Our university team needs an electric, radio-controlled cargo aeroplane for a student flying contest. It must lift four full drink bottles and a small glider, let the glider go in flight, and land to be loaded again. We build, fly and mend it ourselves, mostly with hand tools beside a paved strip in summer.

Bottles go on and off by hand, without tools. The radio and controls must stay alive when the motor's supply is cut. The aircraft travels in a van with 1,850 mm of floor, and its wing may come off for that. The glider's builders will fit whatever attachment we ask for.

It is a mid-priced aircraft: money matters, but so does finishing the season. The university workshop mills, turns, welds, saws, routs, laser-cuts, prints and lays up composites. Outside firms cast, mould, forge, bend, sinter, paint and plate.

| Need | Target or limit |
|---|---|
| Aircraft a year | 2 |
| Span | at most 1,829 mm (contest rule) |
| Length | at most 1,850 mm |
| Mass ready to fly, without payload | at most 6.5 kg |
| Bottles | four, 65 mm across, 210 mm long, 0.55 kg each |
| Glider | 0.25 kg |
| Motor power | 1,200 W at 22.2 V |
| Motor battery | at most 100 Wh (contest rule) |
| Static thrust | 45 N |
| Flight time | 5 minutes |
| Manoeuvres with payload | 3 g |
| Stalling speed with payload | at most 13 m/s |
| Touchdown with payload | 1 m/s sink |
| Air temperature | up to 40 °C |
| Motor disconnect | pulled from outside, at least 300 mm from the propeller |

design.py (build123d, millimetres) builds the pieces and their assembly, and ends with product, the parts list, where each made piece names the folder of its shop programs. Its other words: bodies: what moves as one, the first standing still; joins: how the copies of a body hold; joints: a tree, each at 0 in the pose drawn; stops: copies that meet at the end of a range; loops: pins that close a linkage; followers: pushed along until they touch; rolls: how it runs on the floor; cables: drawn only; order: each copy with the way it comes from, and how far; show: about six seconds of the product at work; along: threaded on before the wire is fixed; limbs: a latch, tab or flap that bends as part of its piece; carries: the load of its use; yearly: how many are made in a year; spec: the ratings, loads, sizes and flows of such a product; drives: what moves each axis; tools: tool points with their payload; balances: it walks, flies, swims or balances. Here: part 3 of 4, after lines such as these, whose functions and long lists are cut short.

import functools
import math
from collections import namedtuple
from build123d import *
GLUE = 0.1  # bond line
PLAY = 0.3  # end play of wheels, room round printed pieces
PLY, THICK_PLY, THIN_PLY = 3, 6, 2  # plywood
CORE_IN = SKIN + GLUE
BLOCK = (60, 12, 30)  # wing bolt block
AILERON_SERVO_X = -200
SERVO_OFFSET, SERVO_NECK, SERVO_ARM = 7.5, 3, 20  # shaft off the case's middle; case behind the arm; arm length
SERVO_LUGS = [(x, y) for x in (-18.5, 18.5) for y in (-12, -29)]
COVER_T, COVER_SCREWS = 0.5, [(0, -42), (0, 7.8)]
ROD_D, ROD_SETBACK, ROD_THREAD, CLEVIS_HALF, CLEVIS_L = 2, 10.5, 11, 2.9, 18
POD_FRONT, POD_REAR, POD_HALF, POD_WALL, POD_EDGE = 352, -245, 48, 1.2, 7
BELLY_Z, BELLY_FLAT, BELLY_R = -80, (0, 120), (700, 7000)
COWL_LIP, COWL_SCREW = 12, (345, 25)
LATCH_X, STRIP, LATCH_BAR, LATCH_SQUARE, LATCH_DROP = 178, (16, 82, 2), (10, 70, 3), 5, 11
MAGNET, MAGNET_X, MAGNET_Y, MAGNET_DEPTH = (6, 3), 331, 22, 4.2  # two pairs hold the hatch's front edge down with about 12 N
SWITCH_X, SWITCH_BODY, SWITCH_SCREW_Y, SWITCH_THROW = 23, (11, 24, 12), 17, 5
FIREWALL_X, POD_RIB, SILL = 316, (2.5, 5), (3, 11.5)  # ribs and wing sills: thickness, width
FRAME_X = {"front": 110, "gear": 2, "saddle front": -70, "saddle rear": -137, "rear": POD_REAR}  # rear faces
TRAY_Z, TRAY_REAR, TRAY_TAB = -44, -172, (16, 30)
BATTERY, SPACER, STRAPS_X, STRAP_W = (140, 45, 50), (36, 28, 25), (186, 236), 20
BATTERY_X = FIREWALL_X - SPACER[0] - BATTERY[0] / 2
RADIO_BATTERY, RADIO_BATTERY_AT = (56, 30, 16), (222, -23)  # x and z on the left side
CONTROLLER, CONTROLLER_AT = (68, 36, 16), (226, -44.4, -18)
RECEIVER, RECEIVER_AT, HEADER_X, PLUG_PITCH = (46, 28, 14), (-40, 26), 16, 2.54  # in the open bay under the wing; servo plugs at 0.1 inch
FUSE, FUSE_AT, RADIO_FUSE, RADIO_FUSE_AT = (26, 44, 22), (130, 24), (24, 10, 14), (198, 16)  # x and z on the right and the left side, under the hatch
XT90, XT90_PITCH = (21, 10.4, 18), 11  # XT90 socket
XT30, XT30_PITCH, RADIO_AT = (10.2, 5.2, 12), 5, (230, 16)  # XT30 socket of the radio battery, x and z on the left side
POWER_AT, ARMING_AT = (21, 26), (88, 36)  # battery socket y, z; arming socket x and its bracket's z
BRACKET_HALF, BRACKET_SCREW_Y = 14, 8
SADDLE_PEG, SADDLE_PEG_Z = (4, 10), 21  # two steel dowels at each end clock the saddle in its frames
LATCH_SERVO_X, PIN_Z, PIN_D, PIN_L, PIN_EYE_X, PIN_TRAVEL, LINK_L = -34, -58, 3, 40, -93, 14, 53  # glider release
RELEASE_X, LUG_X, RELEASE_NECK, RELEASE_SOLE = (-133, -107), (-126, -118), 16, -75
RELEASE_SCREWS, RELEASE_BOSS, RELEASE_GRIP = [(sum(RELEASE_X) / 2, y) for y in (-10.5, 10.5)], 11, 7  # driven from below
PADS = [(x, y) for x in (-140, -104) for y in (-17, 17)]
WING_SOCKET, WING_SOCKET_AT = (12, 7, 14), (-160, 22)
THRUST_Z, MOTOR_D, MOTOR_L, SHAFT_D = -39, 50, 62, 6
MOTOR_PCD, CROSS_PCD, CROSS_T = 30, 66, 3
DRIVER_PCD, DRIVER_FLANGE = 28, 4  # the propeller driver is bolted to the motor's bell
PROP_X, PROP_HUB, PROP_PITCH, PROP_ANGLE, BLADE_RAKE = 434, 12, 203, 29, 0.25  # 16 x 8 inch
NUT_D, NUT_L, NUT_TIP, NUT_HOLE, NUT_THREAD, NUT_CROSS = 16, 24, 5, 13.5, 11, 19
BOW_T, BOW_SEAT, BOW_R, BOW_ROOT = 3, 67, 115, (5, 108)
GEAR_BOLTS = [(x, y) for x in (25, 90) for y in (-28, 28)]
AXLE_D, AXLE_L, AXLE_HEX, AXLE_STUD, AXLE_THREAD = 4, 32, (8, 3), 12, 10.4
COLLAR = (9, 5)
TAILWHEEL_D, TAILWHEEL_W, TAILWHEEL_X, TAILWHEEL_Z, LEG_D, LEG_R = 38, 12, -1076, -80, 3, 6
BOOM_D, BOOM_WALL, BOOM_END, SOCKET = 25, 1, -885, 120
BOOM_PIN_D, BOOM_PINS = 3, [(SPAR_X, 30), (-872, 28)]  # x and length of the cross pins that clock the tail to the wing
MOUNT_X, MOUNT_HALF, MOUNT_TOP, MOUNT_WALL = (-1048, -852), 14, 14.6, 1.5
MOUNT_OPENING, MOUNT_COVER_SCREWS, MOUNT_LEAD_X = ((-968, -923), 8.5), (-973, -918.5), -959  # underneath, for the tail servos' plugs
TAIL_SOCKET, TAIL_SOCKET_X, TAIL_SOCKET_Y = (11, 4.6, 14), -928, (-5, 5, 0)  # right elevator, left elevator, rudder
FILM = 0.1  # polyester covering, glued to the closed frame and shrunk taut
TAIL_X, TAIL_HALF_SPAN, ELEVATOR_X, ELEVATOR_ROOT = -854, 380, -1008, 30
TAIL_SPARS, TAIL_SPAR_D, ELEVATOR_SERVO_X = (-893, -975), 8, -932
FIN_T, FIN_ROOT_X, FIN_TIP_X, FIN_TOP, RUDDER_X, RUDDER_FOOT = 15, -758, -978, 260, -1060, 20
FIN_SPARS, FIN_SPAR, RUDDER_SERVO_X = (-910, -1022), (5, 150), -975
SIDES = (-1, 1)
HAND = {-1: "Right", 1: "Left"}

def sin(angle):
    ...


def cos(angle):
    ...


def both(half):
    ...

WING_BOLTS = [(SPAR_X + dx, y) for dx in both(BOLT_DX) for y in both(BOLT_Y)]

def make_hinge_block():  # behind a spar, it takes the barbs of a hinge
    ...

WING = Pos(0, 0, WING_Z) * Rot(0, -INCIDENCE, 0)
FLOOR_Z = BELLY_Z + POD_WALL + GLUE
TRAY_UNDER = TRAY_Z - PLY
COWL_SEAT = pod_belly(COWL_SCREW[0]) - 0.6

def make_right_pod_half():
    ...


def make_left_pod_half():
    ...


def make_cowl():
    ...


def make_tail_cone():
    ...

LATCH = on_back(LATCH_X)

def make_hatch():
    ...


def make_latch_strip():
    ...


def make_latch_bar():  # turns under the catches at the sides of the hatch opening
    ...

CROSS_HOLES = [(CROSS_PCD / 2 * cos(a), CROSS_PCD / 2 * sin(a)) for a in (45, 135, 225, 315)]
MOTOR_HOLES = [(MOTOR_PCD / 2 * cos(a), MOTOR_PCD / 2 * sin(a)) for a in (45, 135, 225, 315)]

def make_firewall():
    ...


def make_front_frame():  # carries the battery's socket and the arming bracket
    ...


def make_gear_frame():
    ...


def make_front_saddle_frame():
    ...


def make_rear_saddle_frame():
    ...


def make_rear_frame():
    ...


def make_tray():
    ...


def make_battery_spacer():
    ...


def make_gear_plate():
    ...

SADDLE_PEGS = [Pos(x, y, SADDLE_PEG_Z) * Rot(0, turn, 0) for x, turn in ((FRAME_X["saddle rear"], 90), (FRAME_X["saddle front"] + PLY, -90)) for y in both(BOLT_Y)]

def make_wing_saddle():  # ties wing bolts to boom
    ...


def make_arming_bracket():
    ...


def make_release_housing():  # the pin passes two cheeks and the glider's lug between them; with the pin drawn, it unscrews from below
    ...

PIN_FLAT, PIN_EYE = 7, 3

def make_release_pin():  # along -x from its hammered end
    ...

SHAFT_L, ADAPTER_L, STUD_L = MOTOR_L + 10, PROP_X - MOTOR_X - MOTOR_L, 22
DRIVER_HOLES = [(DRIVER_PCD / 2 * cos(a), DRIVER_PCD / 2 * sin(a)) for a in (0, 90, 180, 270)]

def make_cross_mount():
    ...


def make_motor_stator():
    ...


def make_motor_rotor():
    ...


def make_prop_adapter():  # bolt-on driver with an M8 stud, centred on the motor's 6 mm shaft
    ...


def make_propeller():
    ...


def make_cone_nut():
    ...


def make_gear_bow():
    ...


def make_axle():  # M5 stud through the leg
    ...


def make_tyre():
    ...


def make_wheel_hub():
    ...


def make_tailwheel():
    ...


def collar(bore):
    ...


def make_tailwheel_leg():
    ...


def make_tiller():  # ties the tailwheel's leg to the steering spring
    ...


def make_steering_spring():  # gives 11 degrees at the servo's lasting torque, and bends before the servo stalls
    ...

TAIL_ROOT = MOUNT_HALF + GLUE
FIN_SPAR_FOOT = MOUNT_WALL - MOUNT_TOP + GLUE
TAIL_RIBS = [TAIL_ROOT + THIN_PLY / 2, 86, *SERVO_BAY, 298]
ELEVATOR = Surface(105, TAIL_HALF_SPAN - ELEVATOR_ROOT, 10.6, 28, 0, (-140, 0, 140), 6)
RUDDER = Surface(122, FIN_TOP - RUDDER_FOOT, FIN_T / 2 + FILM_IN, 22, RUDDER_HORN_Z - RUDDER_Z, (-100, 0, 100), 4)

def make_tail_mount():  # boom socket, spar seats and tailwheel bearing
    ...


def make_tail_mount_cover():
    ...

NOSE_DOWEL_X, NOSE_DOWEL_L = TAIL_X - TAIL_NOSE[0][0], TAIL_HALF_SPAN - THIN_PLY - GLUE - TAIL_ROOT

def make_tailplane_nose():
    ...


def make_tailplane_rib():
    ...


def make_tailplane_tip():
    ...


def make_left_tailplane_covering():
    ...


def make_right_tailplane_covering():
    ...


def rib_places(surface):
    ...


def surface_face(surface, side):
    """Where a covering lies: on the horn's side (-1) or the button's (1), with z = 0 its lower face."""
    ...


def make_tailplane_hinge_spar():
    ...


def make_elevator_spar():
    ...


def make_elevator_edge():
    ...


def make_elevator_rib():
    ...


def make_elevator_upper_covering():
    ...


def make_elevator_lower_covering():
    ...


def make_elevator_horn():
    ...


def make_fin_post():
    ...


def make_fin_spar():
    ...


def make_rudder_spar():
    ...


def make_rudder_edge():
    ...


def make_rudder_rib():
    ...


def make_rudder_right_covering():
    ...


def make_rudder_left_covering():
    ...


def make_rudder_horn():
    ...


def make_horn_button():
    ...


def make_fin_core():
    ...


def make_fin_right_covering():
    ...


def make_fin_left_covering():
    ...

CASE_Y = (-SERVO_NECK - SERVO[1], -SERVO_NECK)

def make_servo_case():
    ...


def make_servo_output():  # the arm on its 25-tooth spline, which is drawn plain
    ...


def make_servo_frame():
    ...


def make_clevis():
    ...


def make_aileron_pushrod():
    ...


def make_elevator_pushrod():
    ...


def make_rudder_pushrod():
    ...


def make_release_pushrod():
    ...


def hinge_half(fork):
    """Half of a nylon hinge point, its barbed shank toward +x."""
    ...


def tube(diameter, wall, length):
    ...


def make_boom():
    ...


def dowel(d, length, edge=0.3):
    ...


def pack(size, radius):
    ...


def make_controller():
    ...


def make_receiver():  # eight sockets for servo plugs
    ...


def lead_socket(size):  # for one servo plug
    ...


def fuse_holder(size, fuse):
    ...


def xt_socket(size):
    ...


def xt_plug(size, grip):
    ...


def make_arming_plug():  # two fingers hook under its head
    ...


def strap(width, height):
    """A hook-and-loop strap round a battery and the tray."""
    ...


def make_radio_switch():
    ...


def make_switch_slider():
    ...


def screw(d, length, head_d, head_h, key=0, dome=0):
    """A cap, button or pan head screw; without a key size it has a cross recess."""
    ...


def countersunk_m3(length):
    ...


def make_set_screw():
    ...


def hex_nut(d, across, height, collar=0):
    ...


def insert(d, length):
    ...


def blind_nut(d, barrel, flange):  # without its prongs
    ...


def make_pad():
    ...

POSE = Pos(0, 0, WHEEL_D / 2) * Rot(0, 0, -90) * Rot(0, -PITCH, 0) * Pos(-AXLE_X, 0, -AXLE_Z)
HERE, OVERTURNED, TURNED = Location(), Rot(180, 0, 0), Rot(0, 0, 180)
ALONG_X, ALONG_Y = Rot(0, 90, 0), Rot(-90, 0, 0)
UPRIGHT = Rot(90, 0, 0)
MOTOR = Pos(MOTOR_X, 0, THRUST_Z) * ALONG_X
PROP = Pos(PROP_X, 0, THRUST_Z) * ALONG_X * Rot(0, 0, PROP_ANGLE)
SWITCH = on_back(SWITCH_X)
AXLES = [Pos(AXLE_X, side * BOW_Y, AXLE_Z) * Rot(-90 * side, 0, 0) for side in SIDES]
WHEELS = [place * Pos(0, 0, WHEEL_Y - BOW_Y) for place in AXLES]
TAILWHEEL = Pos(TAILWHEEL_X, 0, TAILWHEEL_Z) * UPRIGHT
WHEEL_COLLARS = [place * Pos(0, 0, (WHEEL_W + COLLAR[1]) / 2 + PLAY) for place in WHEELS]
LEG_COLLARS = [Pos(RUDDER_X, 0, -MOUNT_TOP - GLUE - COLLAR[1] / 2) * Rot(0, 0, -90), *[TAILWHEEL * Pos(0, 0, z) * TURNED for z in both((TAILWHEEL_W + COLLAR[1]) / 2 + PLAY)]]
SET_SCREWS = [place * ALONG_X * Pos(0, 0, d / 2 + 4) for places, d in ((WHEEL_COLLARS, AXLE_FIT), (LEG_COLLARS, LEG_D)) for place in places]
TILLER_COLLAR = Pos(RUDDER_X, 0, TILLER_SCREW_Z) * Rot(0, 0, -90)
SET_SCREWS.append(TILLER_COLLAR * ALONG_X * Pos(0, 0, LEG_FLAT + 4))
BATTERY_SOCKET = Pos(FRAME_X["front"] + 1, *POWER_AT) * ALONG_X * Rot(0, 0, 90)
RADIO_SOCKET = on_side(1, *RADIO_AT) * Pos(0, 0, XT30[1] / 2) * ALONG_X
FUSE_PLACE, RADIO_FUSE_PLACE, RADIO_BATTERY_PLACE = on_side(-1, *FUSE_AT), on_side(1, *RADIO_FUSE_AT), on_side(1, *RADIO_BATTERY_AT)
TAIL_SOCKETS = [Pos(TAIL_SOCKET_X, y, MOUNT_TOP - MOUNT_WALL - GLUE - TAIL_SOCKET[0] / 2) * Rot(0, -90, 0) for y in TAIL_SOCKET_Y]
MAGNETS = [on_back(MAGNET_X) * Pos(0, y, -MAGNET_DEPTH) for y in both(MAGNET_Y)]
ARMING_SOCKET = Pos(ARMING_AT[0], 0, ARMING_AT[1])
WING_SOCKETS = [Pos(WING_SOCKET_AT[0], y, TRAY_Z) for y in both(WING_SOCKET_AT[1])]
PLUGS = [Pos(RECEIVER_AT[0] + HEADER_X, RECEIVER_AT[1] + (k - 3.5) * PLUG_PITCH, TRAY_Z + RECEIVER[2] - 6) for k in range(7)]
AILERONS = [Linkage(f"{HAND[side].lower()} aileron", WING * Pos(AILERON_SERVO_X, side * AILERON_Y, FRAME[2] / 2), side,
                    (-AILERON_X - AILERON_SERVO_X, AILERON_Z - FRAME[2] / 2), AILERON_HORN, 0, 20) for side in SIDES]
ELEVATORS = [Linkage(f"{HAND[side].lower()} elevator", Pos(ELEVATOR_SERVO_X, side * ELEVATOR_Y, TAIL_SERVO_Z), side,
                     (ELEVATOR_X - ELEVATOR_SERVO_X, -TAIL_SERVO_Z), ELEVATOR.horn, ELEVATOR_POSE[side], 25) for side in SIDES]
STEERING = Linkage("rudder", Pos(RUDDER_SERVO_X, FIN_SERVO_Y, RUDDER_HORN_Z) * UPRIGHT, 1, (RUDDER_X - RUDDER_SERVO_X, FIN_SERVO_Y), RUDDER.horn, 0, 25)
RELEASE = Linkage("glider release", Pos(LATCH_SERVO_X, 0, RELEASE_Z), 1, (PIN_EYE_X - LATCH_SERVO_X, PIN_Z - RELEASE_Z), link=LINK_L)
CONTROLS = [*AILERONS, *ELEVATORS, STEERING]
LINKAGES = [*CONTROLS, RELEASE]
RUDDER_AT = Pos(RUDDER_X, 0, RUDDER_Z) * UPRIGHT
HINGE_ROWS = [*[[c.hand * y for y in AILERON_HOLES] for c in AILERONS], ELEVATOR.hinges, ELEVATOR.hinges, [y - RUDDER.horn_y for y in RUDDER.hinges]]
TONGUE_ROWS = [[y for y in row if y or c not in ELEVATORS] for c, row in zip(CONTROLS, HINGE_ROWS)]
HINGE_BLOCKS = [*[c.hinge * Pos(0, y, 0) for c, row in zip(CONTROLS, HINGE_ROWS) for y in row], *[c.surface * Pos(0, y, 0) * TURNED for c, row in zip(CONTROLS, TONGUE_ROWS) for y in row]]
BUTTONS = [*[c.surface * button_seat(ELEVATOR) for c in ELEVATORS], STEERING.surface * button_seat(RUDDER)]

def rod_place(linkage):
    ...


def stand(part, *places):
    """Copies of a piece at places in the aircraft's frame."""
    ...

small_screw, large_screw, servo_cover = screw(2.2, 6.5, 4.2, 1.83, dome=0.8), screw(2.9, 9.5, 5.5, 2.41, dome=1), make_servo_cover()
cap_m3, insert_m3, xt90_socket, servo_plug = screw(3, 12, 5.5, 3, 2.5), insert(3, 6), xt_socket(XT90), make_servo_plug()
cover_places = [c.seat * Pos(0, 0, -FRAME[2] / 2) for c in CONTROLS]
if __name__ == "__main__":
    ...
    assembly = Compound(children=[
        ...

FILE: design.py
        *stand(screw(5, 40, 9.5, 2.75, 3, 2.2), *[WING * Pos(x, y, CORE_IN + BLOCK[2]) for x, y in WING_BOLTS]),  # Wing bolt
        *stand(make_right_pod_half()),  # Right pod half
        *stand(make_left_pod_half()),  # Left pod half
        *stand(make_tail_cone()),  # Tail cone
        *stand(make_cowl()),  # Cowl
        *stand(small_screw, *[Pos(COWL_SCREW[0], y, COWL_SEAT) * OVERTURNED for y in both(COWL_SCREW[1])]),  # Cowl screw
        *stand(make_hatch()),  # Hatch
        *stand(dowel(*MAGNET, 0.15), *MAGNETS, *[place * Pos(0, 0, -PLAY - MAGNET[1]) for place in MAGNETS]),  # Hatch magnet
        *stand(make_latch_strip(), LATCH),  # Latch strip
        *stand(make_latch_bar(), LATCH),  # Latch bar
        *stand(tube(16, 3.8, 0.5), LATCH * Pos(0, 0, -LATCH_DROP)),  # Latch wave washer
        *stand(tube(7, 1.9, 0.5), LATCH * Pos(0, 0, STRIP[2])),  # Latch washer
        *stand(small_screw, LATCH * Pos(0, 0, STRIP[2] + 0.5)),  # Latch screw
        *stand(make_firewall(), Pos(FIREWALL_X, 0, 0)),  # Firewall
        *stand(make_front_frame(), Pos(FRAME_X["front"], 0, 0)),  # Front frame
        *stand(make_gear_frame(), Pos(FRAME_X["gear"], 0, 0)),  # Gear frame
        *stand(make_front_saddle_frame(), Pos(FRAME_X["saddle front"], 0, 0)),  # Front saddle frame
        *stand(make_rear_saddle_frame(), Pos(FRAME_X["saddle rear"], 0, 0)),  # Rear saddle frame
        *stand(make_rear_frame(), Pos(FRAME_X["rear"], 0, 0)),  # Rear frame
        *stand(make_tray(), Pos(0, 0, TRAY_UNDER)),  # Tray
        *stand(make_gear_plate(), Pos(0, 0, FLOOR_Z)),  # Gear plate
        *stand(make_wing_saddle()),  # Wing saddle
        *stand(insert(5, 10), *[WING * Pos(x, y, 0) for x, y in WING_BOLTS]),  # Saddle insert
        *stand(dowel(*SADDLE_PEG), *SADDLE_PEGS),  # Saddle peg
        *stand(make_release_housing()),  # Release housing
        *stand(make_release_pin(), Pos(PIN_EYE_X + PIN_EYE, 0, PIN_Z)),  # Release pin
        *stand(cap_m3, *[Pos(x, y, TRAY_UNDER - RELEASE_GRIP) * OVERTURNED for x, y in RELEASE_SCREWS]),  # Release screw
        *stand(blind_nut(3, 4.5, 12), *[Pos(x, y, TRAY_Z) for x, y in RELEASE_SCREWS]),  # Release nut
        *stand(make_pad(), *[Pos(x, y, RELEASE_SOLE - 2) for x, y in PADS]),  # Glider pad
        *stand(make_cross_mount(), MOTOR * Pos(0, 0, -CROSS_T)),  # Cross mount
        *stand(make_motor_stator(), MOTOR),  # Motor stator
        *stand(make_motor_rotor(), MOTOR * Rot(0, 0, PROP_ANGLE)),  # Motor rotor
        *stand(countersunk_m3(8), *[MOTOR * Pos(x, y, -CROSS_T) * OVERTURNED for x, y in MOTOR_HOLES]),  # Motor screw
        *stand(tube(7, 1.9, 0.5), *[MOTOR * Pos(x, y, 0) for x, y in CROSS_HOLES]),  # Mount washer
        *stand(cap_m3, *[MOTOR * Pos(x, y, 0.5) for x, y in CROSS_HOLES]),  # Mount screw
        *stand(blind_nut(3, 4.5, 12), *[MOTOR * Pos(x, y, -CROSS_T - THICK_PLY) * OVERTURNED for x, y in CROSS_HOLES]),  # Firewall nut
        *stand(make_prop_adapter(), PROP),  # Prop adapter
        *stand(screw(3, 10, 5.5, 3, 2.5), *[PROP * Pos(x, y, DRIVER_FLANGE - ADAPTER_L) for x, y in DRIVER_HOLES]),  # Adapter screw
        *stand(make_propeller(), PROP),  # Propeller
        *stand(tube(16, 3.8, 1.6), PROP * Pos(0, 0, PROP_HUB)),  # Prop washer
        *stand(make_cone_nut(), PROP * Pos(0, 0, PROP_HUB + 1.6)),  # Cone nut
        *stand(pack(BATTERY, 3), Pos(BATTERY_X, 0, TRAY_Z)),  # Flight battery
        *stand(make_battery_spacer(), Pos(FIREWALL_X - (SPACER[0] + GLUE) / 2, 0, TRAY_Z)),  # Battery spacer
        *stand(strap(*BATTERY[1:]), *[Pos(x, 0, TRAY_Z) for x in STRAPS_X]),  # Battery strap
        *stand(pack(RADIO_BATTERY, 2), RADIO_BATTERY_PLACE),  # Radio battery
        *stand(make_controller(), Pos(*CONTROLLER_AT) * ALONG_Y),  # Speed controller
        *stand(make_receiver(), Pos(*RECEIVER_AT, TRAY_Z)),  # Receiver
        *stand(servo_plug, *PLUGS),  # Receiver plug
        *stand(lead_socket(WING_SOCKET), *WING_SOCKETS),  # Wing lead socket
        *stand(servo_plug, *[place * Pos(0, 0, WING_SOCKET[2] - 6) for place in WING_SOCKETS]),  # Wing lead plug
        *stand(lead_socket(TAIL_SOCKET), *TAIL_SOCKETS),  # Tail lead socket
        *stand(servo_plug, *[place * Pos(0, 0, TAIL_SOCKET[2] - 6) for place in TAIL_SOCKETS]),  # Tail lead plug
        *stand(fuse_holder(FUSE, (9, 29, 12)), FUSE_PLACE),  # Fuse holder
        *stand(fuse_holder(RADIO_FUSE, (11, 4, 8)), RADIO_FUSE_PLACE),  # Radio fuse holder
        *stand(make_arming_bracket()),  # Arming bracket
        *stand(large_screw, *[Pos(FRAME_X["front"] + PLY, y, ARMING_AT[1] + 8) * ALONG_X for y in both(BRACKET_SCREW_Y)]),  # Bracket screw
        *stand(xt90_socket, BATTERY_SOCKET),  # Battery socket
        *stand(xt_plug(XT90, 14), BATTERY_SOCKET),  # Battery plug
        *stand(xt90_socket, ARMING_SOCKET),  # Arming socket
        *stand(make_arming_plug(), ARMING_SOCKET),  # Arming plug
        *stand(xt_socket(XT30), RADIO_SOCKET),  # Radio socket
        *stand(xt_plug(XT30, 8), RADIO_SOCKET),  # Radio plug
        *stand(make_radio_switch(), SWITCH),  # Radio switch
        *stand(make_switch_slider(), SWITCH * Pos(0, -SWITCH_THROW / 2, 3)),  # Switch slider
        *stand(small_screw, *[SWITCH * Pos(0, y, 2) for y in both(SWITCH_SCREW_Y)]),  # Switch screw
        *stand(make_gear_bow(), Pos(0, 0, BELLY_Z)),  # Gear bow
        *stand(screw(4, 12, 7.6, 2.2, 2.5, 1.8), *[Pos(x, y, BELLY_Z - BOW_T) * OVERTURNED for x, y in GEAR_BOLTS]),  # Gear bolt
        *stand(blind_nut(4, 5.5, 15), *[Pos(x, y, FLOOR_Z + THICK_PLY) for x, y in GEAR_BOLTS]),  # Gear nut
        *stand(make_axle(), *AXLES),  # Axle
        *stand(hex_nut(5, 8, 4.7, 1.5), *[place * Pos(0, 0, -BOW_T) * OVERTURNED for place in AXLES]),  # Axle nut
        *stand(make_wheel_hub(), *WHEELS),  # Wheel hub
        *stand(make_tyre(), *WHEELS),  # Tyre
        *stand(collar(AXLE_D), *WHEEL_COLLARS),  # Wheel collar
        *stand(make_tailwheel_leg(), Pos(RUDDER_X, 0, 0)),  # Tailwheel leg
        *stand(make_tailwheel(), TAILWHEEL),  # Tailwheel
        *stand(collar(LEG_D), *LEG_COLLARS, TILLER_COLLAR),  # Leg collar
        *stand(make_tiller(), Pos(RUDDER_X, 0, 0)),  # Tiller
        *stand(make_steering_spring(), Pos(RUDDER_X, 0, 0)),  # Steering spring
        *stand(make_set_screw(), *SET_SCREWS),  # Set screw
        *stand(make_boom(), Pos(BOOM_END, 0, 0) * ALONG_X),  # Boom
        *stand(dowel(BOOM_PIN_D, BOOM_PINS[0][1]), Pos(BOOM_PINS[0][0], -BOOM_PINS[0][1] / 2, 0) * ALONG_Y),  # Saddle pin
        *stand(dowel(BOOM_PIN_D, BOOM_PINS[1][1]), Pos(BOOM_PINS[1][0], -BOOM_PINS[1][1] / 2, 0) * ALONG_Y),  # Tail pin
        *stand(make_tail_mount()),  # Tail mount
        *stand(make_tail_mount_cover(), Pos(0, 0, -MOUNT_TOP)),  # Tail mount cover
        *stand(small_screw, *[Pos(x, 0, -MOUNT_TOP - COVER_T) * OVERTURNED for x in MOUNT_COVER_SCREWS]),  # Tail mount screw
        *stand(tube(TAIL_SPAR_D, 1, 2 * (TAIL_HALF_SPAN - THIN_PLY - GLUE)), *[Pos(x, THIN_PLY + GLUE - TAIL_HALF_SPAN, 0) * ALONG_Y for x in TAIL_SPARS]),  # Tailplane spar
        *stand(make_tailplane_rib(), *[Pos(0, side * y, 0) for side in SIDES for y in TAIL_RIBS]),  # Tailplane rib
        *stand(make_tailplane_nose(), *[Pos(NOSE_DOWEL_X, side * TAIL_ROOT, 0) * Rot(-90 * side, 0, 0) for side in SIDES]),  # Tailplane nose
        *stand(make_tailplane_tip(), *[Pos(0, y, 0) for y in both(TAIL_HALF_SPAN - THIN_PLY / 2)]),  # Tailplane tip
        *stand(make_tailplane_hinge_spar(), ELEVATORS[0].hinge * OVERTURNED, ELEVATORS[1].hinge),  # Tailplane hinge spar
        *stand(make_right_tailplane_covering()),  # Right tailplane covering
        *stand(make_left_tailplane_covering()),  # Left tailplane covering
        *stand(make_elevator_spar(), *[c.surface for c in ELEVATORS]),  # Elevator spar
        *stand(make_elevator_rib(), *[c.surface * Pos(0, y, 0) for c in ELEVATORS for y in rib_places(ELEVATOR)]),  # Elevator rib
        *stand(make_elevator_edge(), *[c.surface for c in ELEVATORS]),  # Elevator edge
        *stand(make_elevator_upper_covering(), *[c.surface * surface_face(ELEVATOR, 1) for c in ELEVATORS]),  # Elevator upper covering
        *stand(make_elevator_lower_covering(), *[c.surface * surface_face(ELEVATOR, -1) for c in ELEVATORS]),  # Elevator lower covering
        *stand(make_elevator_horn(), *[c.surface for c in ELEVATORS]),  # Elevator horn
        *stand(make_fin_spar(), *[Pos(x, 0, FIN_SPAR_FOOT) * UPRIGHT for x in FIN_SPARS]),  # Fin spar
        *stand(make_fin_core()),  # Fin core
        *stand(make_fin_post(), RUDDER_AT),  # Fin post
        *stand(make_fin_right_covering(), Pos(0, -FIN_T / 2 - GLUE - FILM / 2, 0)),  # Fin right covering
        *stand(make_fin_left_covering(), Pos(0, FIN_T / 2 + GLUE + FILM / 2, 0)),  # Fin left covering
        *stand(make_rudder_spar(), RUDDER_AT),  # Rudder spar
        *stand(make_rudder_rib(), *[RUDDER_AT * Pos(0, y, 0) for y in rib_places(RUDDER)]),  # Rudder rib
        *stand(make_rudder_edge(), RUDDER_AT),  # Rudder edge
        *stand(make_rudder_right_covering(), RUDDER_AT * surface_face(RUDDER, 1)),  # Rudder right covering
        *stand(make_rudder_left_covering(), RUDDER_AT * surface_face(RUDDER, -1)),  # Rudder left covering
        *stand(make_rudder_horn(), STEERING.surface),  # Rudder horn
        *stand(make_horn_button(), *BUTTONS),  # Horn button
        *stand(small_screw, *[place * Pos(0, 0, 1.5) for place in BUTTONS]),  # Horn screw

        *stand(hinge_half(True), *[c.hinge * Pos(0, y, 0) for c, row in zip(CONTROLS, HINGE_ROWS) for y in row]),  # Hinge fork
        *stand(hinge_half(False), *[c.surface * Pos(0, y, 0) * TURNED for c, row in zip(CONTROLS, HINGE_ROWS) for y in row]),  # Hinge tongue
        *stand(make_hinge_block(), *HINGE_BLOCKS),  # Hinge block
        *stand(make_servo_frame(), *[c.seat for c in LINKAGES]),  # Servo frame
        *stand(make_servo_case(), *[c.case for c in LINKAGES]),  # Servo case
        *stand(make_servo_output(), *[c.output for c in LINKAGES]),  # Servo output
        *stand(small_screw, *[c.seat * Pos(x, y, -1) * OVERTURNED for c in LINKAGES for x, y in SERVO_LUGS]),  # Servo screw
        *stand(servo_cover, *cover_places[:2]),  # Wing servo cover
        *stand(servo_cover, *cover_places[2:]),  # Tail servo cover
        *stand(small_screw, *[place * Pos(x, y, -COVER_T) * OVERTURNED for place in cover_places for x, y in COVER_SCREWS]),  # Cover screw
        *stand(make_aileron_pushrod(), *map(rod_place, AILERONS)),  # Aileron pushrod
        *stand(make_elevator_pushrod(), *map(rod_place, ELEVATORS)),  # Elevator pushrod
        *stand(make_rudder_pushrod(), rod_place(STEERING)),  # Rudder pushrod
        *stand(make_release_pushrod(), rod_place(RELEASE)),  # Release pushrod
        *stand(make_clevis(), *[place for c in LINKAGES for place in c.clevises]),  # Clevis
        *stand(hex_nut(2, 4, 1.6), *[place * Pos(CLEVIS_L, 0, 0) * ALONG_X for c in LINKAGES for place in c.clevises]),  # Clevis nut
        *stand(screw(2, 10, 3.8, 2, 1.5), *[place * Pos(0, CLEVIS_HALF, 0) * ALONG_Y for c in LINKAGES for place in c.clevises]),  # Clevis screw
        *stand(hex_nut(2, 4, 1.6, 0.6), *[place * Pos(0, -CLEVIS_HALF, 0) * UPRIGHT for c in LINKAGES for place in c.clevises]),  # Clevis lock nut
    ])


# ======================================================================== the product
def at(place, *point):
    """A point of a place, where it lies over the floor."""
    return [round(v, 4) for v in (POSE * place * Pos(*point or (0, 0, 0))).position]


def way(place, *direction):
    return [round(v, 6) for v in ((POSE * place * Pos(*direction)).position - (POSE * place).position).normalized()]


def move(direction, distance):
    return [distance * v for v in way(HERE, *direction)]


def copies(piece, *numbers):
    return [f"{piece}-{n}" for n in numbers or [1]]


def some(piece, count, lot=0):
    """The copies of a piece that belong to one of several like assemblies."""
    return copies(piece, *range(lot * count + 1, (lot + 1) * count + 1))


def made(name, material, finish, folder=None, **more):
    return {name: {"folder": folder or name.lower().replace(" ", "_"), "material": material, "finish": finish, **more}}


def bought(name, sold_as, material=None, finish=None, grams=None, **more):
    known = {"material": material, "finish": finish, "grams": grams}
    return {name: {"bought": sold_as, **{k: v for k, v in known.items() if v}, **more}}


def thread(d, pitch, start, end, male=False):
    return {"male": male, "d": d, "pitch": pitch, "from": list(start), "to": list(end)}


def put(names, place=HERE, direction=(0, 0, 1), travel=60, **more):
    return {"put": [names] if isinstance(names, str) else names, "from": way(place, *direction), "travel": travel, **more}


def built(name, steps, *arguments, **more):
    """A group that is put together aside, and its way in."""
    return [{"group": name, "steps": steps}, put("@" + name, *arguments, **more)]


def joined(how, first, *others):
    return [[first, other, how] for other in others]


def cable(d, colour, *stations):
    """Each station: a point, the heading there, and the place that they are given in if it is not the aircraft's."""
    return {"d": d, "finish": f"{colour} rubber", "through": [["airframe", at(s[2] if len(s) > 2 else HERE, *s[0]), way(s[2] if len(s) > 2 else HERE, *s[1])] for s in stations]}


FORE, AFT, LEFT, RIGHT, UP, DOWN = (1, 0, 0), (-1, 0, 0), (0, 1, 0), (0, -1, 0), (0, 0, 1), (0, 0, -1)
CARBON, WING_GREY, POD_GREY, ORANGE = "#202122 plastic", "#54585d plastic", "#403e3b plastic", "#ff6a00 plastic"
WING_PAINT, DARK_PAINT, ORANGE_PAINT, BLACK, WHITE = "#54585d paint", "#333436 paint", "#ff6a00 paint", "black plastic", "white plastic"
MOTOR_NAME = "brushless outrunner motor 5062, 400 rpm/V, 22.2 V, 1200 W, 60 A, with two ball bearings"
SERVO_NAME = "digital wing servo 30 x 10 x 35, 7.4 V 1.2 A, 0.75 N m, steel gears 250:1, with arm"

pieces = {}
for entry in [
    *[made(name, "foam", WING_GREY) for name in ("Centre core", "Right core", "Left core")],
    made("Aileron core", "foam", "#333436 plastic"),
    made("Fin core", "foam", ORANGE),
    *[made(name, "plywood", WING_PAINT) for name in ("Centre upper skin", "Centre lower skin", "Outer upper skin", "Right lower skin", "Left lower skin", "Aileron upper skin", "Aileron lower skin")],
    made("Joint band", "plywood", "#45484b paint"),
    made("Battery spacer", "foam", BLACK),
    made("Tail mount cover", "ASA", BLACK),
    made("Wing servo cover", "ASA", WING_GREY, "servo_cover"),
    made("Tail servo cover", "ASA", ORANGE, "servo_cover"),
    *[made(name, "plywood", "plywood") for name in ("Joint rib", "Bolt block", "Firewall", "Front frame", "Gear frame", "Front saddle frame", "Rear saddle frame", "Rear frame", "Tray", "Gear plate", "Tailplane rib")],
    made("Latch strip", "plywood", "maple"),
    made("Tip rib", "plywood", DARK_PAINT),
    *[made(name, "plywood", ORANGE_PAINT) for name in ("Tailplane tip", "Elevator rib", "Rudder rib")],
    *[made(name, "spruce", DARK_PAINT) for name in ("Right hinge spar", "Left hinge spar", "Right aileron spar", "Left aileron spar")],
    *[made(name, "spruce", ORANGE_PAINT) for name in ("Tailplane hinge spar", "Elevator spar", "Elevator edge", "Fin post", "Rudder spar", "Rudder edge")],
    *[made(name, "spruce", "spruce") for name in ("Fin spar", "Tailplane nose", "Hinge block")],
    *[made(name + " covering", "PET", ORANGE) for name in ("Right tailplane", "Left tailplane", "Elevator upper", "Elevator lower", "Fin right", "Fin left", "Rudder right", "Rudder left")],
    *[made(name, "PA12", POD_GREY) for name in ("Right pod half", "Left pod half", "Tail cone", "Cowl", "Hatch")],
    *[made(name, "PA12", BLACK) for name in ("Latch bar", "Release housing", "Tail mount", "Wing saddle", "Pylon", "Tiller")],
    *[made(name, "PA12", WHITE) for name in ("Aileron horn", "Elevator horn", "Rudder horn", "Horn button")],
    *[made(name, "PETG", BLACK) for name in ("Hard point", "Arming bracket", "Servo frame")],
    made("Bottle clamp", "PA12", "#e8420c plastic"),
    made("Gear bow", "aluminium 7075-T6", "#383836 paint"),
    made("Cross mount", "aluminium 6061-T6", "aluminium"),
    made("Cone nut", "aluminium 6061-T6", "#5f9fc4 anodised aluminium", threads=[thread(8, 1.25, (0, 0, 0), (0, 0, NUT_THREAD))]),
    made("Axle", "alloy steel 42CrMo4", "blackened steel", threads=[thread(5, 0.8, (0, 0, -AXLE_STUD), (0, 0, AXLE_THREAD - AXLE_STUD), True)]),
    *[made(name, "stainless spring steel 301", "stainless steel") for name in ("Tailwheel leg", "Steering spring")],
    made("Release pin", "stainless steel 304", "stainless steel"),
    *[made(name + " pushrod", "stainless steel 304", "stainless steel") for name in ("Aileron", "Elevator", "Rudder", "Release")],
    bought("Main spar", "roll-wrapped carbon tube 20 x 18, cut to length", "carbon fibre", CARBON, 168),
    bought("Boom", "roll-wrapped carbon tube 25 x 23, cut to length and cross-drilled", "carbon fibre", "#2b2724 plastic", 96),
    bought("Tailplane spar", "carbon tube 8 x 6, cut to length", "carbon fibre", CARBON, 26),
    bought("Motor stator", MOTOR_NAME, "steel", "copper", 220, threads=[thread(3, 0.5, (x, y, 0), (x, y, 7)) for x, y in MOTOR_HOLES]),
    bought("Motor rotor", MOTOR_NAME, "steel", "blackened steel", 156, threads=[thread(3, 0.5, (x, y, MOTOR_L), (x, y, MOTOR_L - 7)) for x, y in DRIVER_HOLES]),
    bought("Prop adapter", "bolt-on propeller driver for 50 mm outrunners, 4 x M3, M8 stud", "aluminium", "aluminium", 27, threads=[thread(8, 1.25, (0, 0, 8), (0, 0, STUD_L), True)]),
    bought("Propeller", "electric propeller 16 x 8, glass-filled nylon", "PA6-GF30", "#8d897b plastic", 52),
    bought("Flight battery", "lithium polymer pack 6S 22.2 V 4500 mAh 45C", "plastic", "#27458f plastic", 660),
    bought("Radio battery", "lithium polymer pack 2S 7.4 V 1000 mAh, on hook-and-loop tape", "plastic", "#27458f plastic", 55),
    bought("Battery strap", "hook-and-loop strap 20 x 250", "fabric", "black fabric", 4),
    bought("Bottle strap", "hook-and-loop strap 20 x 350", "fabric", "black fabric", 6),
    bought("Speed controller", "brushless speed controller 6S 80 A, opto, with low-voltage and thermal cut-off, on hook-and-loop tape", "aluminium", "#b02020 plastic", 80),
    bought("Receiver", "2.4 GHz receiver, 8 channels, 7.4 V, with 15 A supply leads, on foam tape", "plastic", BLACK, 18),
    *[bought(name, "servo plug, 3 pins at 2.54", "plastic", BLACK, 0.5) for name in ("Receiver plug", "Wing lead plug", "Tail lead plug")],
    *[bought(name, "servo socket, 3 pins at 2.54, on foam tape", "plastic", BLACK, 1) for name in ("Wing lead socket", "Tail lead socket")],
    bought("Radio fuse holder", "mini blade fuse holder with 10 A fuse, on foam tape", "plastic", "#8a1c1c plastic", 5),
    bought("Radio socket", "XT30 socket 15 A, on foam tape", "PA6", "yellow plastic", 1),
    bought("Radio plug", "XT30 plug 15 A", "PA6", "yellow plastic", 1),
    bought("Fuse holder", "maxi blade fuse holder with 80 A fuse, on foam tape", "plastic", "#8a1c1c plastic", 32),
    *[bought(name + " socket", "XT90 socket 90 A", "PA6", BLACK, 7) for name in ("Battery", "Arming")],
    bought("Battery plug", "XT90 plug 90 A", "PA6", "yellow plastic", 8),
    bought("Arming plug", "XT90 bridging plug 90 A with pull grip", "PA6", BLACK, 13),
    bought("Radio switch", "receiver slide switch 10 A with face plate", "plastic", "#77746c plastic", 9),
    bought("Switch slider", "receiver slide switch 10 A with face plate", "steel", "chrome", 1),
    bought("Servo case", SERVO_NAME, "aluminium", "#b3202a paint", 25),
    bought("Servo output", SERVO_NAME, "steel", BLACK, 3),
    bought("Clevis", "nylon clevis M2", "PA6", WHITE, 0.5, threads=[thread(2, 0.4, (10, 0, 0), (CLEVIS_L, 0, 0))]),
    *[bought(name, "nylon hinge point with steel pin, barbed shanks 4 x 20", "PA6", "#b9b9b4 plastic", 0.3) for name in ("Hinge fork", "Hinge tongue")],
    bought("Wheel hub", "model aircraft wheel 80 x 26, 4 mm bore", "PA6", "#85857f plastic", 12),
    bought("Tyre", "model aircraft wheel 80 x 26, 4 mm bore", "rubber", "black rubber", 25),
    bought("Tailwheel", "model aircraft tailwheel 38 x 12, 3 mm bore", "PA6", "black rubber", 7),
    *[bought(name, f"wheel collar {bore} mm, M3", "brass", "nickel", 2, threads=[thread(3, 0.5, (bore / 2, 0, 0), (COLLAR[0] / 2, 0, 0))]) for name, bore in (("Wheel collar", AXLE_D), ("Leg collar", LEG_D))],
    *[bought(name, f"blind nut M{d} with prongs", "steel", "zinc steel", grams, threads=[thread(d, pitch, (0, 0, 1), (0, 0, -5))]) for name, d, pitch, grams in (("Firewall nut", 3, 0.5, 1), ("Release nut", 3, 0.5, 1), ("Gear nut", 4, 0.7, 2))],
    *[bought(name + " screw", "TAPPING 2.2x6.5") for name in ("Cowl", "Switch", "Horn", "Servo", "Cover", "Tail mount")],
    bought("Latch screw", "TAPPING 2.2x6.5", finish="blackened steel"),
    bought("Latch washer", "ISO7089 M3", finish="blackened steel"),
    bought("Latch wave washer", "wave spring washer 8.4 x 16 x 0.15, free height 2, 10 N at 0.7", "spring steel", "blackened steel", 0.2),  # drawn flat
    bought("Wing bolt", "ISO7380 M5x40", finish="blackened steel"),
    *[bought(name, sold_as) for name, sold_as in (
        ("Release screw", "ISO4762 M3x12"), ("Bracket screw", "TAPPING 2.9x9.5"), ("Pylon screw", "ISO4762 M3x12"), ("Mount screw", "ISO4762 M3x12"),
        ("Clamp screw", "ISO10642 M3x12"), ("Motor screw", "ISO10642 M3x8"), ("Gear bolt", "ISO7380 M4x12"), ("Clevis screw", "ISO4762 M2x10"), ("Clevis lock nut", "ISO10511 M2"),
        ("Set screw", "ISO4026 M3x4"), ("Axle nut", "ISO7040 M5"), ("Clevis nut", "ISO4032 M2"), ("Mount washer", "ISO7089 M3"), ("Prop washer", "ISO7089 M8"),
        ("Hard point insert", "INSERT M3x6"), ("Pylon insert", "INSERT M3x6"), ("Saddle insert", "INSERT M5x10"), ("Glider pad", "FOOT 10x3"),
        ("Adapter screw", "ISO4762 M3x10"), ("Hatch magnet", "MAGNET 6x3"), ("Saddle peg", "ISO2338 4x10"), ("Saddle pin", "ISO2338 3x30"), ("Tail pin", "ISO2338 3x28"))],
]:
    pieces.update(entry)

RODS = [*some("Aileron pushrod", 2), *some("Elevator pushrod", 2), "Rudder pushrod-1", "Release pushrod-1"]
FRAMES = ["Front frame-1", "Gear frame-1", "Front saddle frame-1", "Rear saddle frame-1"]
HALVES = ["Right pod half-1", "Left pod half-1"]
FIXED_SPARS = ["Right hinge spar-1", "Left hinge spar-1", *some("Tailplane hinge spar", 2), "Fin post-1"]

# Each control surface: its spar, what is glued behind that, its horn, and its skins on the horn's side and on the other.
SURFACES = [
    *[(f"{HAND[side]} aileron spar-1", copies("Aileron core", n), f"Aileron horn-{n}", f"Aileron lower skin-{n}", f"Aileron upper skin-{n}") for n, side in enumerate(SIDES, 1)],
    *[(f"Elevator spar-{n}", some("Elevator rib", ELEVATOR.ribs, n - 1), f"Elevator horn-{n}", f"Elevator lower covering-{n}", f"Elevator upper covering-{n}") for n in (1, 2)],
    ("Rudder spar-1", some("Rudder rib", RUDDER.ribs), "Rudder horn-1", "Rudder left covering-1", "Rudder right covering-1"),
]
EDGES = [[], [], ["Elevator edge-1"], ["Elevator edge-2"], ["Rudder edge-1"]]
block_names = iter(some("Hinge block", len(HINGE_BLOCKS)))
FORK_BLOCKS, TONGUE_BLOCKS = [[[next(block_names) for _ in row] for row in rows] for rows in (HINGE_ROWS, TONGUE_ROWS)]

bodies = {
    "airframe": ["Tray-1"],
    "propeller": ["Motor rotor-1", "Prop adapter-1", "Propeller-1", "Prop washer-1", "Cone nut-1", *some("Adapter screw", 4)],
    **{f"{HAND[side].lower()} wheel": [f"Wheel hub-{n}", f"Tyre-{n}"] for n, side in enumerate(SIDES, 1)},
    "tailwheel": ["Tailwheel-1"],
    "hatch": ["Hatch-1", *some("Hatch magnet", 2)],
    "hatch latch": ["Latch strip-1", "Latch bar-1", "Latch wave washer-1", "Latch washer-1", "Latch screw-1"],
    "glider release": ["Release pin-1"],
    "radio switch": ["Switch slider-1"],
}
joins, joints, loops, drives = [], [], [], []
SERVO_TORQUE, SERVO_SPEED = (0.3, 0.75), 400  # lasting and stall, N m; degrees a second

for k, linkage in enumerate(LINKAGES):
    name, axis = linkage.name, way(linkage.frame, *LEFT)
    bodies[f"{name} arm"] = [f"Servo output-{k + 1}"]
    bodies[f"{name} rod"] = [RODS[k], *some("Clevis", 2, k), *some("Clevis nut", 2, k), *some("Clevis screw", 2, k), *some("Clevis lock nut", 2, k)]
    if linkage is RELEASE:
        joints.append({"name": name, "type": "slide", "on": "airframe", "moves": name, "at": at(HERE, RELEASE_X[1], 0, PIN_Z), "axis": way(HERE, *FORE), "range": [0, PIN_TRAVEL]})
        gain, speed = 1000 / SERVO_ARM, math.radians(SERVO_SPEED) * SERVO_ARM
    else:
        spar, inside, horn_copy, horn_skin, other_skin = SURFACES[k]
        bodies[name] = [spar, *inside, *EDGES[k], *TONGUE_BLOCKS[k], horn_copy, horn_skin, other_skin, *some("Hinge tongue", 3, k), *([f"Horn button-{k - 1}", f"Horn screw-{k - 1}"] if k > 1 else [])]
        joints.append({"name": name, "type": "hinge", "on": "airframe", "moves": name, "at": at(linkage.hinge), "axis": axis, "range": [-linkage.throw - linkage.pose, linkage.throw - linkage.pose]})
        joins += joined("glue", spar, *inside, horn_copy, horn_skin, other_skin, *some("Hinge tongue", 3, k)) + joined("glue", FIXED_SPARS[k], *some("Hinge fork", 3, k))
        joins += joined("glue", horn_skin, *inside, horn_copy, *(EDGES[k] or [other_skin])) + joined("glue", other_skin, *inside, horn_copy, *EDGES[k])
        joins += joined("glue", spar, *TONGUE_BLOCKS[k]) + joined("glue", FIXED_SPARS[k], *FORK_BLOCKS[k])
        backing = iter(TONGUE_BLOCKS[k])
        for y, fork, tongue, block in zip(HINGE_ROWS[k], some("Hinge fork", 3, k), some("Hinge tongue", 3, k), FORK_BLOCKS[k]):
            joins += joined("glue", fork, block) + joined("glue", tongue, next(backing) if y in TONGUE_ROWS[k] else horn_copy)
        joins += [join for edge in EDGES[k] for join in joined("glue", edge, *inside)]
        gain = linkage.horn_length / SERVO_ARM
        speed = SERVO_SPEED / gain
    # The servo turns the arm, 60 degrees each way at most; range and rating are given at what its rod moves
    joints += [
        {"name": f"{name} arm", "type": "hinge", "on": "airframe", "moves": f"{name} arm", "at": at(linkage.frame), "axis": axis},
        {"name": f"{name} rod", "type": "hinge", "on": f"{name} arm", "moves": f"{name} rod", "at": at(linkage.clevises[1]), "axis": axis},
    ]
    loops.append({"between": [f"{name} rod", name], "at": at(linkage.rod), "axis": axis})
    drives.append({"joint": name, "by": [f"Servo case-{k + 1}", f"Servo output-{k + 1}"], "rated": round(SERVO_TORQUE[0] * gain, 2), "peak": round(SERVO_TORQUE[1] * gain, 2), "speed": round(speed)})

bodies["rudder"] += ["Steering spring-1", "Tiller-1", "Tailwheel leg-1", *some("Leg collar", 4), *copies("Set screw", 3, 4, 5, 6)]
joints += [
    {"name": "propeller", "type": "hinge", "on": "airframe", "moves": "propeller", "at": at(MOTOR), "axis": way(HERE, *FORE)},
    *[{"name": name, "type": "hinge", "on": "airframe", "moves": name, "at": at(place), "axis": way(HERE, *LEFT)} for name, place in zip(("right wheel", "left wheel"), WHEELS)],
    {"name": "tailwheel", "type": "hinge", "on": "rudder", "moves": "tailwheel", "at": at(TAILWHEEL), "axis": way(HERE, *LEFT)},
    {"name": "hatch", "type": "slide", "on": "airframe", "moves": "hatch", "at": at(LATCH), "axis": way(HERE, *UP), "range": [0, 60], "after": {"hatch latch": 90}, "comes_out": True, "holds_by": "hand"},
    {"name": "hatch latch", "type": "hinge", "on": "hatch", "moves": "hatch latch", "at": at(LATCH), "axis": way(LATCH, *UP), "range": [0, 90], "holds_by": ["Latch wave washer-1", "Hatch-1"]},
    {"name": "radio switch", "type": "slide", "on": "airframe", "moves": "radio switch", "at": at(SWITCH), "axis": way(HERE, *LEFT), "range": [0, SWITCH_THROW], "holds_by": ["Switch slider-1", "Radio switch-1"]},
]
# The latch bar's arms spring down over the pips on the catches, and snap up behind them when it is shut.
limbs = [{"name": f"{HAND[side].lower()} latch arm", "of": "Latch bar-1", "at": at(LATCH, 0, side * 10, -LATCH_DROP - LATCH_BAR[2] / 2), "axis": way(LATCH, -side, 0, 0), "range": [0, 3],
          "box": [[-LATCH_BAR[0], min(side * 10, side * LATCH_BAR[1]), -2 * LATCH_DROP], [LATCH_BAR[0], max(side * 10, side * LATCH_BAR[1]), 0]]} for side in SIDES]
followers = [{"joint": limb["name"], "between": [limb["name"], half], "toward": -1} for limb, half in zip(limbs, HALVES)]
drives.append({"joint": "propeller", "by": ["Motor stator-1", "Motor rotor-1"], "rated": 0.95, "peak": 1.4, "speed": 42000})

joins += joined("glue", "Main spar-1", "Centre core-1", "Right core-1", "Left core-1", *some("Joint rib", 2), *some("Bolt block", 2), *some("Hard point", 4))
joins += joined("glue", "Centre upper skin-1", "Centre lower skin-1")
joins += joined("glue", "Centre core-1", "Centre upper skin-1", "Centre lower skin-1", *some("Joint rib", 2), *some("Bolt block", 2))
for n, side in enumerate(SIDES, 1):
    hand, ribs = HAND[side], some("Tailplane rib", len(TAIL_RIBS), n - 1)
    skins = [f"Outer upper skin-{n}", f"{hand} lower skin-1"]
    joins += joined("glue", f"{hand} core-1", *skins, f"Joint rib-{n}", f"Tip rib-{n}", f"{hand} hinge spar-1", f"Servo frame-{n}", *some("Hard point", 2, n - 1))
    joins += joined("glue", f"{hand} hinge spar-1", *skins) + joined("glue", f"Tip rib-{n}", *skins) + joined("glue", f"Joint band-{n}", skins[0], "Centre upper skin-1")
    joins += joined("glue", f"{hand} pod half-1", *FRAMES, "Rear frame-1", "Firewall-1", "Gear plate-1", f"Hatch magnet-{n + 2}") + joined("glue", "Hatch-1", f"Hatch magnet-{n}")
    joins += joined("glue", f"Tailplane nose-{n}", *ribs, f"Tailplane tip-{n}", f"{hand} tailplane covering-1")
    joins += joined("glue", f"Tailplane spar-{n}", "Tail mount-1", *some("Tailplane rib", 2 * len(TAIL_RIBS)))
    joins += joined("glue", f"Tailplane hinge spar-{n}", *ribs, f"Tailplane tip-{n}") + joined("glue", f"{hand} tailplane covering-1", *ribs, f"Tailplane tip-{n}", f"Tailplane hinge spar-{n}")
    joins += joined("glue", f"Servo frame-{n + 2}", *ribs[2:4]) + joined("glue", f"Fin spar-{n}", "Tail mount-1", "Fin core-1") + joined("glue", f"Fin {hand.lower()} covering-1", "Fin core-1", "Fin post-1", *some("Fin spar", 2))
for k in range(4):
    joins += joined("press", f"Hard point-{k + 1}", *some("Hard point insert", 2, k)) + joined("press", f"Pylon-{k + 1}", *some("Pylon insert", 2, k))  # melted in
joins += [
    *joined("glue", "Tray-1", *FRAMES, "Firewall-1", "Servo frame-6"),
    # On tape that peels off
    *joined("glue", "Tray-1", "Receiver-1", *some("Wing lead socket", 2)), *joined("glue", "Tail mount-1", *some("Tail lead socket", 3)), *joined("glue", "Firewall-1", "Battery spacer-1"),
    *joined("glue", HALVES[0], "Speed controller-1", "Fuse holder-1"), *joined("glue", HALVES[1], "Radio battery-1", "Radio fuse holder-1", "Radio socket-1"),
    *joined("glue", "Gear plate-1", *FRAMES[:2]), *joined("glue", "Wing saddle-1", *FRAMES[2:]),
    *joined("glue", "Boom-1", "Wing saddle-1", "Rear frame-1", "Tail mount-1", "Tail cone-1"), *joined("glue", "Tail cone-1", "Rear frame-1"),
    *[join for n, frame in enumerate(FRAMES[:1:-1]) for peg in some("Saddle peg", 2, n) for join in joined("glue", peg, "Wing saddle-1", frame)],
    *joined("glue", "Saddle pin-1", "Boom-1", "Wing saddle-1"), *joined("glue", "Tail pin-1", "Boom-1", "Tail mount-1"),
    *joined("glue", *HALVES), *joined("glue", "Fin core-1", "Fin post-1", "Servo frame-5", "Tail mount-1"),
    *joined("glue", "Tiller-1", "Steering spring-1", "Leg collar-4"), *joined("glue", "Steering spring-1", "Rudder rib-1"),
    *joined("glue", "Release housing-1", *some("Glider pad", 4)), *joined("glue", "Front frame-1", "Battery socket-1"), *joined("glue", "Arming bracket-1", "Arming socket-1"),
    *joined("glue", "Firewall-1", *some("Firewall nut", 4)), *joined("glue", "Gear plate-1", *some("Gear nut", 4)), *joined("glue", "Tray-1", *some("Release nut", 2)),
    *joined("press", "Wing saddle-1", *some("Saddle insert", 4)),  # melted in
    # Plugs are held by their sprung contacts, and pull out by hand
    *joined("press", "Receiver-1", *some("Receiver plug", len(PLUGS))), *[[f"{name} lead socket-{n + 1}", f"{name} lead plug-{n + 1}", "press"] for name, count in (("Wing", 2), ("Tail", 3)) for n in range(count)],
    *[[f"{name} socket-1", f"{name} plug-1", "press"] for name in ("Battery", "Arming", "Radio")],
    # The straps are drawn tight and closed by hook and loop
    *[join for band in some("Battery strap", 2) for join in joined("tie", band, "Flight battery-1", "Tray-1")],
    *[join for n in range(1, 5) for join in joined("tie", f"Bottle strap-{n}", f"Pylon-{n}", f"Bottle clamp-{n}")],
]


def servo_steps(k):
    """A servo is screwed into its frame aside, then glued in."""
    linkage = LINKAGES[k]
    steps = [{"put": [f"Servo frame-{k + 1}"]}, put([f"Servo case-{k + 1}", f"Servo output-{k + 1}"], linkage.seat, DOWN), put(some("Servo screw", 4, k), linkage.seat, DOWN, 20)]
    return built(f"{linkage.name} servo", steps, linkage.seat, DOWN, 40)


def pushrod_steps(k):
    linkage = LINKAGES[k]
    steps = [{"put": [RODS[k]]}, *[put(copy, linkage.rod, end, 20) for piece in ("Clevis nut", "Clevis") for copy, end in zip(some(piece, 2, k), (AFT, FORE))]]
    return [*built(f"{linkage.name} pushrod", steps, linkage.rod, DOWN, 30), put(some("Clevis screw", 2, k), linkage.rod, LEFT, 15), put(some("Clevis lock nut", 2, k), linkage.rod, RIGHT, 8)]


def hinge_spar_steps(k):
    """The blocks are glued to the front of a fixed hinge spar, and it goes on from behind."""
    place = CONTROLS[k].hinge
    return built(f"{CONTROLS[k].name} hinge spar", [{"put": [FIXED_SPARS[k]]}, put(FORK_BLOCKS[k], place, FORE, 20)], place, AFT)


def control_steps(k):
    """Servo, cover, hinges, control surface and pushrod of one axis."""
    linkage, (spar, inside, horn_copy, horn_skin, other_skin) = CONTROLS[k], SURFACES[k]
    place = linkage.surface
    steps = [{"put": [spar]}, put([horn_copy, *TONGUE_BLOCKS[k]], place, AFT), put(inside, place, AFT), *[put(edge, place, AFT) for edge in EDGES[k]], put(horn_skin, place, DOWN), put(other_skin, place, UP)]
    if k > 1:
        steps += [put(f"Horn button-{k - 1}", BUTTONS[k - 2], UP, 10), put(f"Horn screw-{k - 1}", BUTTONS[k - 2], UP, 15)]
    if linkage is STEERING:
        steps += [put("Steering spring-1", HERE, DOWN, 20), put("Tiller-1", HERE, FORE, 20), put("Leg collar-4", HERE, DOWN, 10)]
    cover = f"Wing servo cover-{k + 1}" if k < 2 else f"Tail servo cover-{k - 1}"
    return [
        *servo_steps(k), put(cover, linkage.frame, DOWN, 30), put(some("Cover screw", 2, k), linkage.frame, DOWN, 15),
        *[put(pair, linkage.hinge, AFT, 40) for pair in map(list, zip(some("Hinge fork", 3, k), some("Hinge tongue", 3, k)))],
        *built(linkage.name, steps, place, AFT, 40), *pushrod_steps(k),
    ]


wing_steps = [{"put": ["Main spar-1"]}, put(some("Bolt block", 2), WING)]
for k in range(4):
    wing_steps += built(f"hard point {k + 1}", [{"put": [f"Hard point-{k + 1}"]}, put(some("Hard point insert", 2, k), WING, DOWN, 15)], WING)
wing_steps += [put("Centre core-1", WING), put(some("Joint rib", 2), WING), put(["Right core-1", "Left core-1"], WING), *hinge_spar_steps(0), *hinge_spar_steps(1), put(some("Tip rib", 2), WING)]
wing_steps += [put("Centre lower skin-1", WING, DOWN), put(["Right lower skin-1", "Left lower skin-1"], WING, DOWN), put("Centre upper skin-1", WING), put(some("Outer upper skin", 2), WING)]
wing_steps += [put(some("Joint band", 2), WING, (cos(24), 0, sin(24)), 150), *control_steps(0), *control_steps(1)]

# Set screws, and the screws of motor, propeller driver, mount and gear, go in with thread locker.
# The tail's three extension leads are drawn through the tail mount and the boom before the mount is glued on.
order = [
    {"put": ["Tray-1"]}, put("Gear frame-1", HERE, FORE, 340),
    *built("front frame", [{"put": ["Front frame-1"]}, put("Arming bracket-1", HERE, AFT), put(some("Bracket screw", 2), HERE, FORE, 20), put("Battery socket-1", HERE, FORE), put("Arming socket-1")], HERE, FORE, 260),
    *built("gear plate", [{"put": ["Gear plate-1"]}, put(some("Gear nut", 4), travel=15)], HERE, DOWN, 30),
    put("Front saddle frame-1", HERE, AFT, 120), put(some("Release nut", 2), travel=15),
    *built("release", [{"put": ["Release housing-1"]}, put(some("Glider pad", 4), HERE, DOWN, 10), put("Release pin-1", HERE, FORE)], HERE, DOWN, 40),
    put(some("Release screw", 2), HERE, DOWN, 45), *servo_steps(5), *pushrod_steps(5),
    *built("saddle", [{"put": ["Wing saddle-1"]}, put(some("Saddle insert", 4), WING, UP, 20),
                      put(some("Saddle peg", 2), HERE, AFT, 15), put(some("Saddle peg", 2, 1), HERE, FORE, 15)], HERE, AFT, 80),
    put("Rear saddle frame-1", HERE, AFT, 50),
    *built("firewall", [{"put": ["Firewall-1"]}, put(some("Firewall nut", 4), HERE, AFT, 15)], HERE, FORE, 20),
    put(["Receiver-1", *some("Wing lead socket", 2)]), put("Boom-1", HERE, AFT, 100), put("Saddle pin-1", HERE, LEFT),
    put(HALVES[0], HERE, RIGHT), put(HALVES[1], HERE, LEFT), put("Rear frame-1", HERE, AFT, 660), put("Tail cone-1", HERE, AFT, 660), put(copies("Hatch magnet", 3, 4), MAGNETS[0], UP, 20),
    *[{"put": [name], "path": [move(inward, 30), move(UP, 110)]} for name, inward in (("Speed controller-1", LEFT), ("Fuse holder-1", LEFT), ("Radio fuse holder-1", RIGHT), ("Radio socket-1", RIGHT))],
    put(["Radio switch-1", "Switch slider-1"], SWITCH, UP, 30), put(some("Switch screw", 2), SWITCH, UP, 15),
    *built("tail mount", [{"put": ["Tail mount-1"]}, put(some("Tail lead socket", 3), HERE, DOWN, 40)], HERE, AFT, 140), put("Tail pin-1", HERE, LEFT),
    *[put(some("Receiver plug", len(PLUGS))[first::2], travel=80) for first in (0, 1)],
    put(some("Fin spar", 2)), put("Fin core-1", travel=150), *hinge_spar_steps(4), put("Fin right covering-1", HERE, RIGHT), put("Fin left covering-1", HERE, LEFT), *control_steps(4),
    *built("tailwheel", [{"put": ["Tailwheel leg-1"]}, put("Leg collar-1"), put("Set screw-3", HERE, RIGHT, 15),
                         *[put(name, HERE, RIGHT) for name in ("Leg collar-2", "Tailwheel-1", "Leg collar-3")], put(copies("Set screw", 4, 5), HERE, AFT, 15)], HERE, DOWN, 50),
    put("Set screw-6", HERE, RIGHT, 8),
    put(some("Tailplane spar", 2), HERE, LEFT, 420),
]
for n, side in enumerate(SIDES, 1):
    outward = (0, side, 0)
    order += [put(rib, HERE, outward, 400) for rib in some("Tailplane rib", len(TAIL_RIBS), n - 1)]
    order += [put(f"Tailplane nose-{n}", HERE, FORE), *hinge_spar_steps(n + 1), put(f"Tailplane tip-{n}", HERE, outward), put(f"{HAND[side]} tailplane covering-1", HERE, outward, 400), *control_steps(n + 1)]
order += [{"put": some("Tail lead plug", 3), "path": [move(AFT, 8), move(DOWN, 40)]}, put("Tail mount cover-1", HERE, DOWN), put(some("Tail mount screw", 2), HERE, DOWN, 15)]
order += [put("Gear bow-1", HERE, DOWN), put(some("Gear bolt", 4), HERE, DOWN, 20)]
for n, place in enumerate(AXLES, 1):
    order += [put(f"Axle-{n}", place), put(f"Axle nut-{n}", place, DOWN, 20), put([f"Wheel hub-{n}", f"Tyre-{n}"], place), put(f"Wheel collar-{n}", place), put(f"Set screw-{n}", place, FORE, 15)]
order += [
    *built("motor", [{"put": ["Motor stator-1", "Motor rotor-1"]}, put("Cross mount-1", HERE, AFT), put(some("Motor screw", 4), HERE, AFT, 15)], HERE, FORE),
    put(some("Mount washer", 4), HERE, FORE), put(some("Mount screw", 4), HERE, FORE),
    put("Prop adapter-1", HERE, FORE), put(some("Adapter screw", 4), HERE, FORE, 80), put("Cowl-1", HERE, FORE, 130), put(some("Cowl screw", 2), HERE, DOWN, 15),
    *[put(name, HERE, FORE) for name in ("Propeller-1", "Prop washer-1", "Cone nut-1")],
    put(some("Wing lead plug", 2), travel=80), *built("wing", wing_steps, WING), put(some("Wing bolt", 4), WING),
]
for k in range(4):
    order += built(f"pylon {k + 1}", [{"put": [f"Pylon-{k + 1}"]}, put(some("Pylon insert", 2, k), WING, DOWN, 15)], WING, DOWN)
    order += [put(some("Pylon screw", 2, k), WING, DOWN, 20), put(f"Bottle clamp-{k + 1}", WING, DOWN), put(some("Clamp screw", 2, k), WING, DOWN, 20)]
    order += [{"put": [f"Bottle strap-{k + 1}"], "in_place": "wound"}]
order += [
    {"put": ["Radio battery-1"], "path": [move(RIGHT, 30), move(UP, 110)]},
    {"put": ["Radio plug-1"], "path": [[12 * v for v in way(RADIO_SOCKET, *UP)], move(RIGHT, 30), move(UP, 70)]},
    put("Battery spacer-1", travel=100), put("Flight battery-1", travel=130), {"put": some("Battery strap", 2), "in_place": "wound"},
    {"put": ["Battery plug-1"], "path": [move(FORE, 15), move(UP, 70)]},
    # The latch is screwed to the hatch on the bench; the hatch goes in with it open, and then it is turned
    put("Latch bar-1", LATCH, UP, 30, turn={"at": at(LATCH), "axis": way(LATCH, *UP), "angle": 90}), put("Latch wave washer-1", LATCH),
    *built("hatch", [{"put": ["Hatch-1"]}, put(some("Hatch magnet", 2), MAGNETS[0], DOWN, 10)], LATCH),
    put("Latch strip-1", LATCH), put("Latch washer-1", LATCH), put("Latch screw-1", LATCH), put("Arming plug-1", travel=80),
]

# Propulsion rail, 22.2 V, 46 A at full throttle and 60 A peak, 10 AWG: flight battery > XT90 > 80 A fuse > arming plug > 80 A speed controller > three motor phases.
# Pulling the arming plug is the stop: it cuts the motor's supply. On loss of signal the receiver closes the throttle.
# Radio rail, 7.4 V, 7.2 A with all servos stalled, 18 AWG: radio battery > XT30 > 10 A fuse > slide switch > receiver > one three-wire lead to each of
# six servos (1.2 A each, its potentiometer and driver inside) and one to the speed controller's throttle input. Two antennas lie inside.
# Both batteries come out and are charged on a balancing charger. The aileron leads unplug under the wing,
# and the three tail leads behind the cover under the tail mount. Both fuses lie under the hatch, the receiver under the wing.
# The controller's five heavy leads end in bullet plugs, and the slide switch breaks only the red core
POWER_D, RADIO_D, LEAD_D = 5.5, 2.1, 1.2
BATTERY_REAR, BATTERY_TOP = BATTERY_X - BATTERY[0] / 2, TRAY_Z + BATTERY[2]
SOCKET_BACK, PLUG_BACK, ARMING_FOOT = FRAME_X["front"] + 1 - XT90[2] / 2, FRAME_X["front"] + 15 + XT90[2] / 2, ARMING_AT[1] - XT90[2] / 2
FUSE_FOOT, FUSE_Y, POWER_R = FUSE_AT[1] - FUSE[1] / 2, FUSE[2] / 2 - POD_HALF + 2, 17
CONTROLLER_REAR, CONTROLLER_FRONT, CONTROLLER_Y = CONTROLLER_AT[0] - CONTROLLER[0] / 2, CONTROLLER_AT[0] + CONTROLLER[0] / 2, CONTROLLER_AT[1] + CONTROLLER[2] / 2
PLUS_Z, MINUS_Z = POWER_AT[1] + XT90_PITCH / 2, POWER_AT[1] - XT90_PITCH / 2
PAIR, TRIPLE = ("black", "red"), ("brown", "red", "orange")


def ribbon(d, colours, *stations):
    """Cores side by side: one above the other where they run fore and aft, else one behind the other."""
    def beside(station, shift):
        (x, y, z), heading, *place = station
        return (x, y, z + shift) if abs(heading[0]) == 1 else (x + shift, y, z), heading, *place
    return [cable(d, colour, *[beside(station, d * (k - (len(colours) - 1) / 2)) for station in stations]) for k, colour in enumerate(colours)]


def from_plug(k, heading=AFT):
    x, y, z = PLUGS[k].position
    return [((x, y, z + 14), UP), ((x + 10 * heading[0], y, z + 26), heading)]


def servo_end(linkage):
    return [((0, linkage.hand * (CASE_Y[0] - 12), 0.5), (0, linkage.hand, 0), linkage.frame), ((0, linkage.hand * CASE_Y[0], 0.5), (0, linkage.hand, 0), linkage.frame)]


def wing_loop(side):
    """From the plug into the wing, with slack enough to lift the wing and reach the plug."""
    x, y = WING_SOCKET_AT[0], side * WING_SOCKET_AT[1]
    loop = [(0, TRAY_Z + WING_SOCKET[2] + 8, UP), (-11, 12, AFT), (-22, -10, DOWN), (-42, -32, AFT), (-62, -10, UP)]
    return [*[((x + dx, y, z), heading) for dx, z, heading in loop], ((AILERON_SERVO_X, y, -1), UP, WING)]


def down_the_boom(y, z, socket):
    """Past the boom's cross pins and the front fin spar, to a socket in the tail mount."""
    beside = [((FIN_SPARS[0] + dx, math.copysign(10, y), z), AFT) for dx in (8, -5)]
    return [((FRAME_X["saddle front"] + PLY + 3, y, z), AFT), ((BOOM_END - 2, y, z), AFT), *beside, (tuple(socket.position), AFT)]
